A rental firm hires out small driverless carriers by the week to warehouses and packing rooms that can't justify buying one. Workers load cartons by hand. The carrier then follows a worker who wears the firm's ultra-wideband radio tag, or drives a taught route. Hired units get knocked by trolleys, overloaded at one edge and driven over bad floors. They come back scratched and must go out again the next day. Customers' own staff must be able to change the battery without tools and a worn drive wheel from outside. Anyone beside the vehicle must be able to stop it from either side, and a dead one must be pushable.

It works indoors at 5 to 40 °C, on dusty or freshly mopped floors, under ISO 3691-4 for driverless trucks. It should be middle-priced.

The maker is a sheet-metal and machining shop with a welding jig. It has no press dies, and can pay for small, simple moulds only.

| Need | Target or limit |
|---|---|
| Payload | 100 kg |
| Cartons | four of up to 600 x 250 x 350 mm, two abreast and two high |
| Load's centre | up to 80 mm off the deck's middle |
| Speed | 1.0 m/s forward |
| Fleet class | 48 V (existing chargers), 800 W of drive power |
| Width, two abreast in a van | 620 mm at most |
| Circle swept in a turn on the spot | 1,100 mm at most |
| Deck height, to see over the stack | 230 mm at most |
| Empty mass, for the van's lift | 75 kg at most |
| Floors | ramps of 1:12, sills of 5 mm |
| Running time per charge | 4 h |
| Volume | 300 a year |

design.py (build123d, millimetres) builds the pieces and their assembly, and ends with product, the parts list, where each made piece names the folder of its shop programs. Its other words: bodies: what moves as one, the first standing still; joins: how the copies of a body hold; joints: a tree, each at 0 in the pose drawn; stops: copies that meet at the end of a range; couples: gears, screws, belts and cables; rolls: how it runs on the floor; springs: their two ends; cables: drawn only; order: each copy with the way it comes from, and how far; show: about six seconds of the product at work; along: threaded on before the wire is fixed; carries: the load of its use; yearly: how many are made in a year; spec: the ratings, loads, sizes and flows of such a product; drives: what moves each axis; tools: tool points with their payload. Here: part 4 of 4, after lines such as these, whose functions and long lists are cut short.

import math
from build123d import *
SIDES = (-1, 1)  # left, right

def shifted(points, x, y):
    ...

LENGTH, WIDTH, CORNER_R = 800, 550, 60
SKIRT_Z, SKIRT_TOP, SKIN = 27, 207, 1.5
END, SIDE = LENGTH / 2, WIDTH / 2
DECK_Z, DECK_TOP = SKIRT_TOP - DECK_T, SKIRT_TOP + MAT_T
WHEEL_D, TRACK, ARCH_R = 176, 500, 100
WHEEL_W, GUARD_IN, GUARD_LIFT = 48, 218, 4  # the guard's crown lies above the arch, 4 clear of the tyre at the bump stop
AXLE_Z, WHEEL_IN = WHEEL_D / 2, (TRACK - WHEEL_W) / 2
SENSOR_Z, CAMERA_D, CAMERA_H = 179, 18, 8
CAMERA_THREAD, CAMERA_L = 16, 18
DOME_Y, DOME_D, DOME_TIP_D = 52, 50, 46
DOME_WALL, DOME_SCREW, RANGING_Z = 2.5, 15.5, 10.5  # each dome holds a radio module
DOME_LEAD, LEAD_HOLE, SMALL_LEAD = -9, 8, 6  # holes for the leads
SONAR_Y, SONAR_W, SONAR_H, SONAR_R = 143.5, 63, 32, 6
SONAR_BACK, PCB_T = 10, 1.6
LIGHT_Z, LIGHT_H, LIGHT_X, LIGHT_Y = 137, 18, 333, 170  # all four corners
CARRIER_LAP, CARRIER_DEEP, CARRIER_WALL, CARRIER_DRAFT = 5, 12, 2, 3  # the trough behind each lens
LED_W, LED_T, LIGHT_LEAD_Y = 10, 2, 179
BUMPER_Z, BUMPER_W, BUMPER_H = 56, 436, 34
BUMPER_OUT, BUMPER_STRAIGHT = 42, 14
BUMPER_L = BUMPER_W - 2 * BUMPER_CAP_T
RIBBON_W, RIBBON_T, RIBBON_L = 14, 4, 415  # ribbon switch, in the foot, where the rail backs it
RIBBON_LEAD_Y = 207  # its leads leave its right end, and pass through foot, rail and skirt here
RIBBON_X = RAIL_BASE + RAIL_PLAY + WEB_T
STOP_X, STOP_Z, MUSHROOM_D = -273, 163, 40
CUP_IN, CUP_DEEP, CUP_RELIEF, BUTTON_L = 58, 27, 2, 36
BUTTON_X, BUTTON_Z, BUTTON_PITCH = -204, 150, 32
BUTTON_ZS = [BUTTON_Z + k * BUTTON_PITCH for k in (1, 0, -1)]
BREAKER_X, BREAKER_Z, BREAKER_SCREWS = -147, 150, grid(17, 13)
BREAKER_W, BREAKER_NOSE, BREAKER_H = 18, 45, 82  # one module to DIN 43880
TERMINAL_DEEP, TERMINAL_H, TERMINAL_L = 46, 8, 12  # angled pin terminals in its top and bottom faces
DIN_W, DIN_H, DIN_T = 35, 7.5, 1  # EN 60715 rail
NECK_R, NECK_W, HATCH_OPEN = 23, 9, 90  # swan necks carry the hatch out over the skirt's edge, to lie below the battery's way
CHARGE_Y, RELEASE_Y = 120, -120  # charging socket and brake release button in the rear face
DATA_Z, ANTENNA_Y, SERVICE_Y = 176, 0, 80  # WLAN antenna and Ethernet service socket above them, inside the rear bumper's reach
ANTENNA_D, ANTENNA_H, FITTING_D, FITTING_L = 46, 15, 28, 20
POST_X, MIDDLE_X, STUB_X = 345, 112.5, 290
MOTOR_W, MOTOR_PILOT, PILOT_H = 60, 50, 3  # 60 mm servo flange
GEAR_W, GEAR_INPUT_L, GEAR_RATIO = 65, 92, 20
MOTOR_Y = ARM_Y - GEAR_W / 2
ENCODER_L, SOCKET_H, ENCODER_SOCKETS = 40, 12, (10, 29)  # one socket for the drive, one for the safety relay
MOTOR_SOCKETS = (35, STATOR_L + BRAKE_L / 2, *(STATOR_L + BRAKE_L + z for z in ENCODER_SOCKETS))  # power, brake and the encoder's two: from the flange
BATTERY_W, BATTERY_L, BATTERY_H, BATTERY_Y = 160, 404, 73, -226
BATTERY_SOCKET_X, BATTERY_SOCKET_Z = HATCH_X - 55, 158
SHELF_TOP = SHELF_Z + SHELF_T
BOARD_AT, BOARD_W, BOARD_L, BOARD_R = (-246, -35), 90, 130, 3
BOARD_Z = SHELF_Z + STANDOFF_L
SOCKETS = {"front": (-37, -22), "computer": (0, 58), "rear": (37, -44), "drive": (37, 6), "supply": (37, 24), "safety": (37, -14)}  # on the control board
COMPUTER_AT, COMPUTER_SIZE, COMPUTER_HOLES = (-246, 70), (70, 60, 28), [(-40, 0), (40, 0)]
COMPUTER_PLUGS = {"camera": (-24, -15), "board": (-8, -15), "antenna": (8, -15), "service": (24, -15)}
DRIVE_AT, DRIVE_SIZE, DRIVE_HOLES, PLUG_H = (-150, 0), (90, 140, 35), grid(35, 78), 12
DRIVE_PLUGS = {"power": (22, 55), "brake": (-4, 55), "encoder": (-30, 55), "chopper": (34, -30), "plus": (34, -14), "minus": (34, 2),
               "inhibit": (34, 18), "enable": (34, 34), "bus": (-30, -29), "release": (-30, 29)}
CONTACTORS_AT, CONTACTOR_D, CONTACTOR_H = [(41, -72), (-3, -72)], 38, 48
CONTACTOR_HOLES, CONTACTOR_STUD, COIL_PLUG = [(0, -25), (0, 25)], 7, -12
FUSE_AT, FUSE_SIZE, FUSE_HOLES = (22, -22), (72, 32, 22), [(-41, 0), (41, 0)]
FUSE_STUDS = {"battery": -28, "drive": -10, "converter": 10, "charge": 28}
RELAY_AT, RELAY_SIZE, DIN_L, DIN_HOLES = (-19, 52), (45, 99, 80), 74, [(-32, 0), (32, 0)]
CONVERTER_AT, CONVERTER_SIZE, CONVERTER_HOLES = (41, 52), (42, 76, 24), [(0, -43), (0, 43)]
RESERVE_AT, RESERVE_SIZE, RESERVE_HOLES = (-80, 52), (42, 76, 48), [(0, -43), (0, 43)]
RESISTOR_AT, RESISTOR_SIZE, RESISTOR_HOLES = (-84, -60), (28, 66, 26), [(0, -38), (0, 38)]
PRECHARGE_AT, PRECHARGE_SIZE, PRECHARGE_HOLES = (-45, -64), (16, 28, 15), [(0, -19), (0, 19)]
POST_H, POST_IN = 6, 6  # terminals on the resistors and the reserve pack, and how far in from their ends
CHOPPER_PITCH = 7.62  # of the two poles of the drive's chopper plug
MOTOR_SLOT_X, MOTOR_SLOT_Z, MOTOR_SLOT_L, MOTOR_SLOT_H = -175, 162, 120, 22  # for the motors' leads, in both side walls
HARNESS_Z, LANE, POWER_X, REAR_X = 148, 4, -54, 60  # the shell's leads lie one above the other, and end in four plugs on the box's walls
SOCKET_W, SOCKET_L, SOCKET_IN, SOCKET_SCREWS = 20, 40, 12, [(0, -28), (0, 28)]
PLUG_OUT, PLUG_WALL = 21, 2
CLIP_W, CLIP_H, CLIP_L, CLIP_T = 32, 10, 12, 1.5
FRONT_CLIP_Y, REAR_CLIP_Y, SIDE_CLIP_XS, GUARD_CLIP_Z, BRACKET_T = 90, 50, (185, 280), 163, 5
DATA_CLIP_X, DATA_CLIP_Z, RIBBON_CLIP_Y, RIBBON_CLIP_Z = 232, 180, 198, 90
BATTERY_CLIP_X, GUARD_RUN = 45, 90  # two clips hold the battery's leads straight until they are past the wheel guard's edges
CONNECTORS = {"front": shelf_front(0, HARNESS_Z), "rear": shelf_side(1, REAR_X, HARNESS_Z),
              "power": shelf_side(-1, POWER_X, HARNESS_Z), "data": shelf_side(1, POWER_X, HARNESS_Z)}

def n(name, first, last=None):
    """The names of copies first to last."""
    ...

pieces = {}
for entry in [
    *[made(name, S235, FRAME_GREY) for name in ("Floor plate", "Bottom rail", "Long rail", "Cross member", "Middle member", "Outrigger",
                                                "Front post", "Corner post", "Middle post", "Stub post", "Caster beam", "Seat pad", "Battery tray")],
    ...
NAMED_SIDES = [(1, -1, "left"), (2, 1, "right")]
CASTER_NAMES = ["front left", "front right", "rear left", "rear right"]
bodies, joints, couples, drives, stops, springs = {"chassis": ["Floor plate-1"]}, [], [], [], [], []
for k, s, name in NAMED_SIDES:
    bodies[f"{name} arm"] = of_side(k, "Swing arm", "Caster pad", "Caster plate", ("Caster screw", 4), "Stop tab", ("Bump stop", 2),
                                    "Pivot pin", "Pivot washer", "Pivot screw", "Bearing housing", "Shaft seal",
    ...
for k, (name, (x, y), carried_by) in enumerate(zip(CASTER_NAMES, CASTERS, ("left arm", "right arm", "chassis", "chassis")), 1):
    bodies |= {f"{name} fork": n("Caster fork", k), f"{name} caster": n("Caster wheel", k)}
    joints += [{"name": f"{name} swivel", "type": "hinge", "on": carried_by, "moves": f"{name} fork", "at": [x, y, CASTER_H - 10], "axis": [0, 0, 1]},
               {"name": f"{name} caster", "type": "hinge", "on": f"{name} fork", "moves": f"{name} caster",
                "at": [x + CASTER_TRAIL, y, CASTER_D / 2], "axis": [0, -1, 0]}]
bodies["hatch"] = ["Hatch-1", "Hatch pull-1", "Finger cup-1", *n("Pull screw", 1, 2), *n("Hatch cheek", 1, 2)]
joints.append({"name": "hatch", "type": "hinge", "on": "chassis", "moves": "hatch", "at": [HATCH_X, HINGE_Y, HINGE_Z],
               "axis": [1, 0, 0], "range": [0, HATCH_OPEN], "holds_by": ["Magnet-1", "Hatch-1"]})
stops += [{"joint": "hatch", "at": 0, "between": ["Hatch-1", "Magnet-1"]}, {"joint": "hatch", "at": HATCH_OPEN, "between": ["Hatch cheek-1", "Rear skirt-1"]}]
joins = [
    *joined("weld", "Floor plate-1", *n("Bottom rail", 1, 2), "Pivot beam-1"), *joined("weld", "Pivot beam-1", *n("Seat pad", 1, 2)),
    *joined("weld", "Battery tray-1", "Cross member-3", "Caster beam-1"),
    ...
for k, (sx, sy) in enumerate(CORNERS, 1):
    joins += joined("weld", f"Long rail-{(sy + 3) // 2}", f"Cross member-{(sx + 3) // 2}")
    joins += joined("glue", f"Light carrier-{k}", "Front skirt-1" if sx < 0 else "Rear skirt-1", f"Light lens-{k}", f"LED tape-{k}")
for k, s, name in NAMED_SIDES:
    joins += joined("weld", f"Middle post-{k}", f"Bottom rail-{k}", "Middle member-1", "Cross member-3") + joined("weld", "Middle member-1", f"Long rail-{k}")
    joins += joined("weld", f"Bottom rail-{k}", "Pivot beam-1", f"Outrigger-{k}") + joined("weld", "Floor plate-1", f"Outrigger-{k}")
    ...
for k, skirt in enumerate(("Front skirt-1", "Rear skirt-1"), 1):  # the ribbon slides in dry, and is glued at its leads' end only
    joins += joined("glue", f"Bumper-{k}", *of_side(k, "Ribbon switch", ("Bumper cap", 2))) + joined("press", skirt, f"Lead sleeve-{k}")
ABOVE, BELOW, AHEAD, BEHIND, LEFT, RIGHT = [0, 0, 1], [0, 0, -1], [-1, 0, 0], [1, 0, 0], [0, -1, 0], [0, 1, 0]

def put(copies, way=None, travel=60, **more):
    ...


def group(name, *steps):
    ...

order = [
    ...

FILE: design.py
    group("top", put("Deck-1"), put("Deck mat-1", ABOVE)), put("@top", ABOVE), put(n("Deck screw", 1, 12), ABOVE),
    *[put([f"Carton-{k}", f"Carton tape-{k}"], ABOVE) for k in range(1, 5)]]


# Wiring
#   48 V (58.4 V full; every part on it bears 75 V or more), in 6 mm2: battery with its 50 A fuse > 32 A breaker > power plug > fuse block.
#     The breaker isolates everything but the reserve pack, which reaches only the release button; all returns meet on the block's bar.
#     40 A fuse > contactor 1 > contactor 2 > servo drive (20 A rated, 60 A for 3 s), in 6 mm2. Contactor 2 closes 0.5 s after contactor 1;
#       meanwhile the 47 ohm resistor across it charges the drive's link with 1.2 A at most.
#       From 60 V the drive's chopper burns the braking energy (160 J a stop, 360 W) in the 10 ohm resistor, with a core of 1 mm2 to each of its ends.
#     15 A fuse < charging socket (10 A), in 1.5 mm2; the socket's pilot contact reaches the drive's inhibit input, so it can't drive off while plugged in
#     5 A fuse > converter, in 1 mm2
#   24 V, 4 A, from the converter's three fused outputs:
#     safety relay > sonars (0.1 A), the encoders' safety outputs (0.05 A), both contactor coils (0.25 A), and through its third contact the drive's enable input and brake supply (0.7 A)
#     control board > lights (0.2 A), the drive's logic (0.15 A), the computer with its camera (0.4 A)
#     the reserve pack's charger (0.1 A)
#   5 V, 1 A and 3.3 V, 0.5 A: made on the control board, for the beeper, the ranging modules and the microcontroller.
#   Each motor (10 A, 30 A peak), its brake and its encoder have a lead of their own to the servo drive, which talks to the control board by CAN.
#   Each encoder's second, isolated output has its own lead to the safety relay, which supplies and checks it; no speed signal comes from the drive.
#   Both stop switches, both ribbon switches and both sonars reach the safety relay too. At a stop switch, or above the speeds below, it cuts the brakes' supply,
#     so that their springs close them, and the drive's enable, so that the motors brake meanwhile; both contactors drop 0.1 s later.
#     The stops hold for 100 kg anywhere in the load zone, down a 1:12 ramp, at a friction of 0.5, which leaves 0.5 m/s2 (on the level, 1.3):
#       1.0 m/s forward while a protective field of 1.6 m is free: after 0.15 s of delay it stands in 1.17 m, or in 1.44 m with a dead drive
#       0.5 m/s forward while one of 0.6 m is free: 0.33 m, or 0.48 m. The relay switches the field with the speed; a warning field beyond it tells the board to slow down
#       0.1 m/s otherwise and in reverse: after 75 ms of delay it stands in 18 mm, within the bumpers' 22 of overtravel
#       0.25 rad/s on the spot, which is 0.12 m/s at the bumpers' ends: 17 mm
#       a pressed bumper bars all travel toward it; after a reset the vehicle may creep away from it
#     The relay watches each ribbon switch by the current through its end resistor, so a broken lead or a drawn plug stops the vehicle too.
#     The yellow button is wired straight to the relay's reset input, through the contactors' mirror contacts. The board only reads five status outputs.
#   Brake release, to push a dead vehicle: reserve pack (24 V, 1 A) > release button, while it is held > the relay's second supply and its release input.
#     The relay keeps both contactors open and, from standstill only, feeds the brakes through its fourth contact and the drive's release input.
#     They close when the button is let go, and at every stop switch, bumper, field and speed that stops the vehicle under power.
#   The green and red buttons, all lamps and the ranging modules reach the control board.
#   The camera, the WLAN antenna (coaxial lead) and the service socket (Ethernet) reach the computer, the last two by the data plug.
#   The shell's leads lie in clips on the shell and end in four plugs on the electronics shelf; with these and the battery's plug drawn, the shell lifts off.

def cable(d, colour, *corners, moving=None):
    """A cable along straight runs between the corners, bent at a little over three diameters. moving: the body that carries its first run."""
    points = [Vector(p) for p in corners]
    ways = [(b - a).normalized() for a, b in zip(points, points[1:])]
    through = [(points[0], ways[0])]
    for point, before, after in zip(points[1:], ways, ways[1:]):
        reach = 3.4 * d * math.tan(math.radians(before.get_angle(after)) / 2)
        through += [(point - before * reach, before), (point + after * reach, after)]
    through.append((points[-1], ways[-1]))
    return {"d": d, "finish": f"{colour} rubber",
            "through": [[moving if moving and k < 2 else "chassis", [round(v, 2) for v in p], [round(v, 3) for v in way]] for k, (p, way) in enumerate(through)]}


def rise(terminal, z):
    """From a terminal straight up to a height."""
    return [terminal, (*terminal[:2], z)]


def drop(terminal, z):
    return rise(terminal, z)[::-1]


def socket(name):
    return (BOARD_AT[0] + SOCKETS[name][0], BOARD_AT[1] + SOCKETS[name][1], BOARD_Z + PCB_T)


def drive_plug(name, s=1):
    return (DRIVE_AT[0] + DRIVE_PLUGS[name][0], DRIVE_AT[1] + s * DRIVE_PLUGS[name][1], SHELF_TOP + DRIVE_SIZE[2] + PLUG_H)


def fuse_stud(name, pole):
    return (FUSE_AT[0] + FUSE_STUDS[name], FUSE_AT[1] - 9 * pole, SHELF_TOP + FUSE_SIZE[2] + 6)


def contactor_stud(k, x, y=0):
    return (CONTACTORS_AT[k][0] + x * CONTACTOR_STUD, CONTACTORS_AT[k][1] + y, SHELF_TOP + CONTACTOR_H + 8)


def converter_plug(x, row):
    return (CONVERTER_AT[0] + 8 * x, CONVERTER_AT[1] + 30 * row, SHELF_TOP + CONVERTER_SIZE[2] + 8)


def relay_plug(column, row):
    """column: 0 to 3 from the front. row: 1 the upper tier, 2 the lower; negative toward the left."""
    return (RELAY_AT[0] + 11 * (column - 1.5), RELAY_AT[1] + math.copysign(14.5 + 14 * abs(row), row), SHELF_TOP + DIN_H + RELAY_SIZE[2] - 15 * abs(row))


def computer_plug(name):
    return (*shifted([COMPUTER_PLUGS[name]], *COMPUTER_AT)[0], SHELF_TOP + COMPUTER_SIZE[2] + 4)


def post(place, size, s):
    return (place[0], place[1] + s * (size[1] / 2 - POST_IN), SHELF_TOP + size[2] + POST_H)


def lane(k):
    """The height of lane k of the shell's leads."""
    return HARNESS_Z + k * LANE


def into_plug(name, x, k, run):
    """The last straight run into a plug."""
    return [tuple(CONNECTORS[name].from_local_coords((x, k * LANE, PLUG_OUT + out))) for out in (run, 0)]


def from_socket(name, x, k, run):
    """The first straight run from a wall socket, inside the box."""
    return [tuple(CONNECTORS[name].from_local_coords((x, k * LANE, -SOCKET_IN - inward))) for inward in (0, run)]


CLIP_LIFT = CLIP_H / 2 - 0.5  # of a lead in its clip
END_LANE, SIDE_LANE, GUARD_LANE, POST_LANE = END - SKIN - CLIP_LIFT, SIDE - SKIN - CLIP_LIFT, SKIN + CLIP_LIFT - GUARD_IN, POST_X + 18
LED_BACK, SONAR_PLUG_X = END - CARRIER_DEEP + CARRIER_WALL, SONAR_BACK + PCB_T + 3 - END
MOTOR_PLUG_Z = AXLE_Z + MOTOR_W / 2 + SOCKET_H
BATTERY_PLUG = [(BATTERY_SOCKET_X - 18, BATTERY_Y - 9, BATTERY_SOCKET_Z + dz) for dz in (6, -6)]
BREAKER_PLUG = [(BREAKER_X + TERMINAL_L, TERMINAL_DEEP - SIDE, BREAKER_Z + s * (BREAKER_H + TERMINAL_H) / 2) for s in (1, -1)]


def along_front(s, k):
    return [(-END_LANE, s * (FRONT_CLIP_Y + 22), lane(k)), (-END_LANE, s * (FRONT_CLIP_Y - 20), lane(k)), *into_plug("front", -5 * s, k, 24)]


def round_front_corner(s, k):
    return [(-POST_LANE - 3, s * 215, lane(k)), *along_front(s, k)]


def along_right_side(k):
    return [*[(x, y, lane(k)) for x, y in ((POST_LANE, 222), (310, SIDE_LANE), (160, SIDE_LANE), (115, 205))], *into_plug("rear", 0, k, 64)]


def along_rear(k):
    return [(END_LANE, REAR_CLIP_Y - 22, lane(k)), (END_LANE, REAR_CLIP_Y + 20, lane(k)), (POST_LANE, 150, lane(k)), *along_right_side(k)]


def ribbon_cores(sx, *onward):
    """Both cores of a ribbon switch, side by side from its end through the bumper's foot, its rail and the skirt, then up through a clip and onward."""
    x, inside = sx * (END + RIBBON_X + RIBBON_T / 2), sx * (END - 7.5)
    through, up = [(x, RIBBON_L - BUMPER_L / 2), (x, RIBBON_LEAD_Y)], (BUMPER_Z, RIBBON_CLIP_Z + 18)
    return [cable(1.6, colour, *[(*p, BUMPER_Z + apart) for p in through], *[(inside + sx * apart, RIBBON_LEAD_Y, z + apart) for z in up],
                  *[(p[0] + sx * apart, p[1], p[2] + apart) for p in onward]) for colour, apart in (("brown", 0.85), ("white", -0.85))]


def data_lead(d, colour, y, k, terminal):
    """From a fitting in the rear face along the right side, above the other leads, to the data plug; and from its socket to the computer. k: -1 the lower, 1 the upper."""
    z, inside = DATA_Z + k * 3, 140 + k * LANE
    return [cable(d, colour, (END - FITTING_L, y, DATA_Z), (POST_LANE, y, DATA_Z), (POST_LANE, y + 35, z), *[(*p[:2], z) for p in along_right_side(0)[:4]],
                  (70, -GUARD_LANE, GUARD_CLIP_Z + 8 + k * 3), (-25, -GUARD_LANE, GUARD_CLIP_Z + 8 + k * 3), *into_plug("data", 0, k, 35)),
            cable(d, colour, *from_socket("data", 0, k, 24), (-105, 74, inside), (-195, 74, inside), *drop(computer_plug(terminal), inside))]


def monitor_lead(s, name):
    """From an encoder's second socket through the motor slot to the safety relay."""
    x, z, terminal = -GEAR_INPUT_L - MOTOR_SOCKETS[3], 177, relay_plug(1, 1 if s > 0 else -2)
    return cable(5, "green", *rise((x, s * MOTOR_Y, MOTOR_PLUG_Z), MOTOR_SLOT_Z), (x, s * 78, MOTOR_SLOT_Z), (x + 30, s * 56, z), *drop(terminal, z), moving=f"{name} arm")


cables = [
    # On the shell
    cable(4.2, "red", BATTERY_PLUG[0], (120, *BATTERY_PLUG[0][1:]), (GUARD_RUN, GUARD_LANE, GUARD_CLIP_Z + 5), (-GUARD_RUN, GUARD_LANE, GUARD_CLIP_Z + 5),
          (-110, *BREAKER_PLUG[0][1:]), BREAKER_PLUG[0]),
    cable(4.2, "black", BATTERY_PLUG[1], (120, *BATTERY_PLUG[1][1:]), (GUARD_RUN, GUARD_LANE, GUARD_CLIP_Z - 5), (-25, GUARD_LANE, GUARD_CLIP_Z - 5), *into_plug("power", 0, -1, 35)),
    cable(4.2, "red", BREAKER_PLUG[1], (-118, *BREAKER_PLUG[1][1:]), (-118, BREAKER_PLUG[1][1], lane(1)), *into_plug("power", 0, 1, 35)),
    cable(3, "black", (CAMERA_L - END, 0, SENSOR_Z), (-374, 0, SENSOR_Z), *into_plug("front", 0, 4, 22)),
    *ribbon_cores(-1, (-END_LANE, 158, 116), (-END_LANE, 135, lane(-1)), *along_front(1, -1)),
    *[cable(3, "grey", (BUTTON_X, BUTTON_L - SIDE, z), (BUTTON_X, -222, z), (-236, -200, lane(k)), (-300, -200, lane(k)), *round_front_corner(-1, k))
      for z, k in zip(BUTTON_ZS, (0, -1, -2))],
    cable(3, "grey", (LED_BACK, LIGHT_LEAD_Y, LIGHT_Z), (LED_BACK - 12, LIGHT_LEAD_Y - 12, LIGHT_Z), (POST_LANE, LIGHT_LEAD_Y - 12, lane(-3)), *along_right_side(-3)),
    *[cable(3, colour, (END - FITTING_L, CHARGE_Y, LIGHT_Z + (k + 1) * LANE), (POST_LANE, CHARGE_Y, LIGHT_Z + (k + 1) * LANE), (POST_LANE, 145, lane(k)), *along_right_side(k))
      for k, colour in ((-2, "black"), (-1, "red"), (0, "grey"))],
    *ribbon_cores(1, (376, 222, 122), (376, 222, lane(1)), *along_right_side(1)[1:]),
    cable(3, "blue", (END - BUTTON_L, RELEASE_Y, LIGHT_Z), (POST_X, RELEASE_Y, LIGHT_Z), (POST_X, RELEASE_Y + 40, lane(2)), *along_rear(2)),
    cable(3, "grey", (LED_BACK, -LIGHT_LEAD_Y, LIGHT_Z), (LED_BACK - 18, 18 - LIGHT_LEAD_Y, LIGHT_Z), (LED_BACK - 18, -130, lane(3)), *along_rear(3)),

    # In the box: 48 V
    cable(4.2, "red", *from_socket("power", 0, 1, 55), *drop(fuse_stud("battery", 1), lane(1))),
    cable(4.2, "black", *from_socket("power", 0, -1, 70), *drop(fuse_stud("battery", -1), lane(-1))),
    cable(4.2, "red", *rise(fuse_stud("drive", 1), 150), *drop(contactor_stud(0, 1), 150)),
    cable(4.2, "red", *rise(contactor_stud(0, -1), 140), *drop(contactor_stud(1, 1), 140)),
    cable(4.2, "red", *rise(contactor_stud(1, -1), 162), *drop(drive_plug("plus"), 162)),
    cable(4.2, "black", *rise(drive_plug("minus"), 132), (-60, -3, 132), (-5, -3, 132), *drop(fuse_stud("drive", -1), 132)),
    cable(2.4, "red", *rise(fuse_stud("converter", 1), 128), *drop(converter_plug(1, -1), 128)),
    cable(2.4, "black", *rise(fuse_stud("converter", -1), 116), *drop(converter_plug(-1, -1), 116)),
    cable(3, "red", *from_socket("rear", -4, -1, 80), *drop(fuse_stud("charge", 1), lane(-1))),
    cable(3, "black", *from_socket("rear", -4, -3, 70), *drop(fuse_stud("charge", -1), lane(-3))),
    *[cable(2.4, "red", (x, y + 4 * s, z - 4), (x, y + 20 * s, z - 4), *drop(post(PRECHARGE_AT, PRECHARGE_SIZE, s), z - 4))
      for s in SIDES for x, y, z in [contactor_stud(1, s)]],
    *[cable(2.4, "orange", *rise((x, y + s * CHOPPER_PITCH / 2, z), 132), *drop(post(RESISTOR_AT, RESISTOR_SIZE, s), 132))
      for s in SIDES for x, y, z in [drive_plug("chopper")]],

    # In the box: 24 V and signals
    cable(4, "grey", *rise(converter_plug(-1.4, 1), 142), *drop(relay_plug(3, 2), 142)),
    cable(4, "grey", *rise(converter_plug(-0.4, 1), 182), (-10, 50, 182), (-60, 40, 182), (-100, 8, 176), *drop(socket("supply"), 176)),
    cable(3, "grey", *rise(converter_plug(0.6, 1), 192), (-10, 100, 192), *drop(post(RESERVE_AT, RESERVE_SIZE, 1), 192)),
    cable(6, "yellow", *from_socket("front", 0, 3, 60), (-195, 5, 190), *drop(relay_plug(0, -1), 190)),
    cable(4, "yellow", *from_socket("rear", 4, 3, 36), *drop(relay_plug(3, 1), lane(3))),
    cable(4, "yellow", *rise(relay_plug(0, 1), 156), *drop(drive_plug("enable"), 156)),
    cable(3, "blue", *rise(relay_plug(0, 2), 168), (-100, 60, 168), *drop(drive_plug("release"), 168)),
    cable(4, "yellow", *rise(relay_plug(3, -2), 170), *drop(contactor_stud(0, 0, COIL_PLUG), 170)),
    cable(4, "yellow", *rise(relay_plug(2, -2), 176), *drop(contactor_stud(1, 0, COIL_PLUG), 176)),
    cable(4, "grey", *rise(relay_plug(0, -2), 169), *drop(socket("safety"), 169)),
    cable(3, "blue", *from_socket("rear", 4, 1, 50), (10, 42, 160), (-45, 42, 160), *drop(post(RESERVE_AT, RESERVE_SIZE, -1), 150)),
    cable(3, "blue", *from_socket("rear", -4, 4, 28), *drop(relay_plug(2, 1), 172)),
    cable(3, "grey", *from_socket("rear", -4, 3, 50), (10, 50, 166), (-50, 50, 166), *drop(drive_plug("inhibit"), 166)),
    cable(3, "grey", *from_socket("rear", -4, 1, 85), (40, -15, 186), (-130, -35, 186), *drop(socket("rear"), 186)),
    cable(6, "grey", *from_socket("front", 4, -3, 26), *drop(socket("front"), lane(-3))),
    cable(3, "black", *from_socket("front", -4, 0, 28), *drop(computer_plug("camera"), lane(0))),
    cable(4, "violet", *rise(socket("drive"), 132), *drop(drive_plug("bus"), 132)),
    cable(4, "grey", *rise(socket("computer"), 122), *drop(computer_plug("board"), 122)),

    # Network, on the shell and in the box
    *data_lead(3, "black", ANTENNA_Y, 1, "antenna"), *data_lead(4, "violet", SERVICE_Y, -1, "service")]
for k, s, name in NAMED_SIDES:
    cables += [
        *[cable(d, colour, *rise((-GEAR_INPUT_L - back, s * MOTOR_Y, MOTOR_PLUG_Z), MOTOR_SLOT_Z), *drop(drive_plug(plug, s), MOTOR_SLOT_Z), moving=f"{name} arm")
          for plug, back, d, colour in zip(("power", "brake", "encoder"), MOTOR_SOCKETS, (7, 4, 5), ("orange", "black", "green"))],
        monitor_lead(s, name),
        cable(4.5, "yellow", (STOP_X, s * (SIDE - SKIN - CUP_DEEP - BUTTON_L), STOP_Z), (STOP_X, s * 187, STOP_Z), *round_front_corner(s, 1)),
        cable(3, "grey", (-LED_BACK, s * LIGHT_LEAD_Y, LIGHT_Z), (14 - LED_BACK, s * (LIGHT_LEAD_Y - 14), LIGHT_Z - 1), *along_front(s, -3)),
        cable(3, "grey", (SONAR_PLUG_X, s * SONAR_Y, SENSOR_Z - 11), (SONAR_PLUG_X, s * SONAR_Y, lane(2)), *along_front(s, 2)),
        cable(3, "black", (PCB_T + 4 - RANGING_Z - END, s * DOME_Y, SENSOR_Z + DOME_LEAD), (-380, s * DOME_Y, SENSOR_Z + DOME_LEAD), *into_plug("front", -5 * s, 3, 20))]

SWIVELS = [f"{name} swivel" for name in CASTER_NAMES]
product = {
    "name": "Box-carrying automated guided vehicle", "yearly": 300,
    "pieces": pieces, "bodies": bodies, "joins": joins, "joints": joints, "stops": stops, "couples": couples,
    "drives": drives, "springs": springs, "cables": cables, "order": order,
    "rolls": {"along": AHEAD, "wheels": [*[[f"{name} wheel", f"Tyre-{k}"] for k, s, name in NAMED_SIDES],
                                         *[[f"{name} caster", f"Caster wheel-{k}"] for k, name in enumerate(CASTER_NAMES, 1)]]},
    "tools": [{"on": "Deck mat-1", "at": [0, 0, DECK_TOP], "payload_kg": 100}],
    "carries": [{"on": ["Deck mat-1"], "newtons": 1000}],
    "show": [{"light": True, "seconds": 0.3}, {"move": {"roll": 700}, "seconds": 2},
             {"move": {"roll": 640, **{name: 180 for name in SWIVELS}}, "seconds": 0.7}, {"move": {"roll": 460}, "seconds": 1.8},
             {"move": {"hatch": HATCH_OPEN}, "seconds": 0.8}, {"move": {"hatch": 0}, "seconds": 0.6}],
    "spec": {"grams": 60000, "size": [LENGTH + 2 * BUMPER_OUT, None, None], "volts": 48, "watts": 800,
             "loads": [*[{"joint": f"{name} wheel", "newton_metres": 60} for k, s, name in NAMED_SIDES],
                       {"on": "Tyre-1", "newtons": 700, "way": ABOVE, "at": [0, -TRACK / 2, 0]}]},  # laden, with one wheel on a threshold
}
